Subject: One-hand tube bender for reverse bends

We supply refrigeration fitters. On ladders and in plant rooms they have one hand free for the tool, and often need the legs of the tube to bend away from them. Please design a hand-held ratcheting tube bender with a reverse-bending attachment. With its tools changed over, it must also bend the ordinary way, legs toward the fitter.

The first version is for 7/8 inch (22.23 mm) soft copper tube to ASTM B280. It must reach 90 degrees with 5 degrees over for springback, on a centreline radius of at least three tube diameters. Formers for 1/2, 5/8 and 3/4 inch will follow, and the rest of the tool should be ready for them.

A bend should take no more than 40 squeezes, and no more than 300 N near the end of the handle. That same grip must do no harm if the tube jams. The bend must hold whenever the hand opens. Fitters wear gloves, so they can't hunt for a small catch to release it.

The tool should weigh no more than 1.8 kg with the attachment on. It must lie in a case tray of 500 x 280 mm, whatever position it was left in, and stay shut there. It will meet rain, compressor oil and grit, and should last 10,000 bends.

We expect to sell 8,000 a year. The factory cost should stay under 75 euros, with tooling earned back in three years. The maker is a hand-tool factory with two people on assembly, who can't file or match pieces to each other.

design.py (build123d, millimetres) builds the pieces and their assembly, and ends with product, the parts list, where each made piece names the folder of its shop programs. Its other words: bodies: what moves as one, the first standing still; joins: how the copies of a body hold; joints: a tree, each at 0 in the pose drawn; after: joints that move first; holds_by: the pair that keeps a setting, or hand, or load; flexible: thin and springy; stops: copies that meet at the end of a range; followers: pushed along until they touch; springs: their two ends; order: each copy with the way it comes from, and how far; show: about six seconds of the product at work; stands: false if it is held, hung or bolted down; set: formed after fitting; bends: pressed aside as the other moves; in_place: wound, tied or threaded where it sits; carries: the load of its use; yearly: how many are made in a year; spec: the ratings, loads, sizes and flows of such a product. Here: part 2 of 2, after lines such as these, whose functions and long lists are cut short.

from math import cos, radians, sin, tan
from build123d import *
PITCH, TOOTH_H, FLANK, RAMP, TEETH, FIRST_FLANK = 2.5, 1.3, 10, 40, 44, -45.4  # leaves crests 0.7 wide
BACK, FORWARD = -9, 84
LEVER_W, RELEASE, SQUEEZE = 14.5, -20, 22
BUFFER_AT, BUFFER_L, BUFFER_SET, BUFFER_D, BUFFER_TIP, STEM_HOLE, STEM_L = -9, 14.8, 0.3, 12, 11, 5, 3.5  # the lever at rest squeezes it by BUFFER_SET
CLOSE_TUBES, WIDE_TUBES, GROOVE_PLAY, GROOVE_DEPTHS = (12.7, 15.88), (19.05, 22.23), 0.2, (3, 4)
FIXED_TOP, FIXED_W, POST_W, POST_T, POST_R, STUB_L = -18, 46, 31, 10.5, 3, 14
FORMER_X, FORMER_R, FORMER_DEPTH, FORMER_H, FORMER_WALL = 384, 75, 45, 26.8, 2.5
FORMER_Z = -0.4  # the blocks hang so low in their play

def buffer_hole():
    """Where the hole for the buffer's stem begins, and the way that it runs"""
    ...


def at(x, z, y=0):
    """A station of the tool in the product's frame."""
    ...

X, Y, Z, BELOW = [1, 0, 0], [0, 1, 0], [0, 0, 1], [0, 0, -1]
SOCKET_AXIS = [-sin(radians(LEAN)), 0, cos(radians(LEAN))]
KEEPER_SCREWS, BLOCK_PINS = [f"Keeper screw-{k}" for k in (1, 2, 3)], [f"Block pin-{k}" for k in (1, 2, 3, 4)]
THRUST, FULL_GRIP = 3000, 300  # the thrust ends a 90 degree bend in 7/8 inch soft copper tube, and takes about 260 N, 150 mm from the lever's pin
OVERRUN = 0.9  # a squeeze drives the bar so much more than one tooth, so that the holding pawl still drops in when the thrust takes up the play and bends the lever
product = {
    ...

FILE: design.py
    "order": [
        {"put": ["Body-1"]},
        {"put": ["Spring anchor-1"], "from": BELOW, "travel": 25},
        {"group": "bar", "steps": [{"put": ["Toothed bar-1"]}, {"put": ["Ball detent-1"], "from": Z, "travel": 20}]},
        {"put": ["@bar"], "from": X, "travel": 300},
        {"put": ["Catch screw-1"], "from": BELOW, "travel": 20},
        {"put": ["Rest buffer-1"], "path": [[-(STEM_L + 1) * along for along in buffer_hole()[1]], [0, 0, -35]]},
        {"put": ["Holding pawl-1"], "from": BELOW, "travel": 40},
        {"put": ["Pivot pin-2"], "from": Y, "travel": 35},
        {"put": ["Leaf spring-1"], "from": BELOW, "travel": 30},
        {"put": ["Leaf screw-1"], "from": BELOW, "travel": 15},
        {"group": "lever", "steps": [{"put": ["Lever-1"]}, *[{"put": [copy], "from": SOCKET_AXIS, "travel": 35} for copy in ("Pawl spring-1", "Drive pawl-1")]]},
        {"put": ["@lever"], "path": [[0, 0, -1.8], [2.5, 0, -0.3], [0, 0, -45]]},  # its lug is hooked in over the holding pawl's tail
        {"put": ["Pivot pin-1"], "from": Y, "travel": 35},
        {"put": ["Return spring-1"], "from": BELOW, "travel": 20},
        {"put": ["Tail loop-1"], "in_place": "opened"},
        {"put": ["Label-1"], "from": Z, "travel": 10},
        {"group": "crossbar", "steps": [
            {"put": ["Crossbar-1"]},
            {"put": ["Close block-1", "Close block-2"], "from": Z, "travel": 20},
            {"put": ["Block pin-1", "Block pin-2"], "from": Z, "travel": 45},
            {"put": ["Wide block-1", "Wide block-2"], "from": BELOW, "travel": 20},
            {"put": ["Block pin-3", "Block pin-4"], "from": BELOW, "travel": 45}]},
        {"group": "arm", "steps": [{"put": ["Moving adapter-1"]}, {"put": ["Keeper-1"], "from": BELOW, "travel": 30}, {"put": KEEPER_SCREWS[:1], "from": X, "travel": 15},
                                   {"put": KEEPER_SCREWS[1:], "from": BELOW, "travel": 15}]},
        {"put": ["@arm"], "from": X, "travel": 110},
        {"put": ["@crossbar"], "from": X, "travel": 40},
        {"put": ["Washer-1"], "from": Z, "travel": 20},
        {"put": ["Crossbar wing screw-1"], "from": Z, "travel": 30},
        {"group": "bracket", "steps": [{"put": ["Fixed adapter-1"]}, {"put": ["Ball detent-2"], "from": Z, "travel": 20}]},
        {"put": ["@bracket"], "path": [[0, 0, 8], [60, 0, 0]]},
        {"put": ["Washer-2"], "from": BELOW, "travel": 20},
        {"put": ["Nose wing screw-1"], "from": BELOW, "travel": 30},
        {"put": ["Former-1"], "path": [[-STUB_L - 1, 0, 0], [0, 0, 60]]},
    ],
    "carries": [{"on": ["Wide block-1", "Wide block-2"], "newtons": THRUST, "way": [-1, 0, 0]}],  # the tube also presses the two blocks apart, which only the crossbar feels
    "spec": {
        "size": [400, 240, None],
        "work": [{"drive": "squeeze", "by": "hand", "out": "feed", "travel": PITCH, "newtons": THRUST}],
        "loads": [{"on": "Former-1", "newtons": THRUST, "way": X, "at": at(FORMER_X - FORMER_DEPTH + WIDE_TUBES[1] / 2, FORMER_Z)},
                  {"joint": "squeeze", "newtons": FULL_GRIP}],
    },
    "show": [
        *[move for k in range(1, 7) for move in ({"move": {"squeeze": SQUEEZE, "feed": k * PITCH + OVERRUN}, "seconds": 0.4}, {"move": {"squeeze": 0}, "seconds": 0.25})],
        {"move": {"squeeze": RELEASE}, "seconds": 0.3},
        {"move": {"feed": FORWARD, "swivel 3": 40}, "seconds": 1},
        {"move": {"feed": 0, "swivel 3": 0}, "seconds": 0.9},
        {"move": {"squeeze": 0}, "seconds": 0.3},
    ],
}
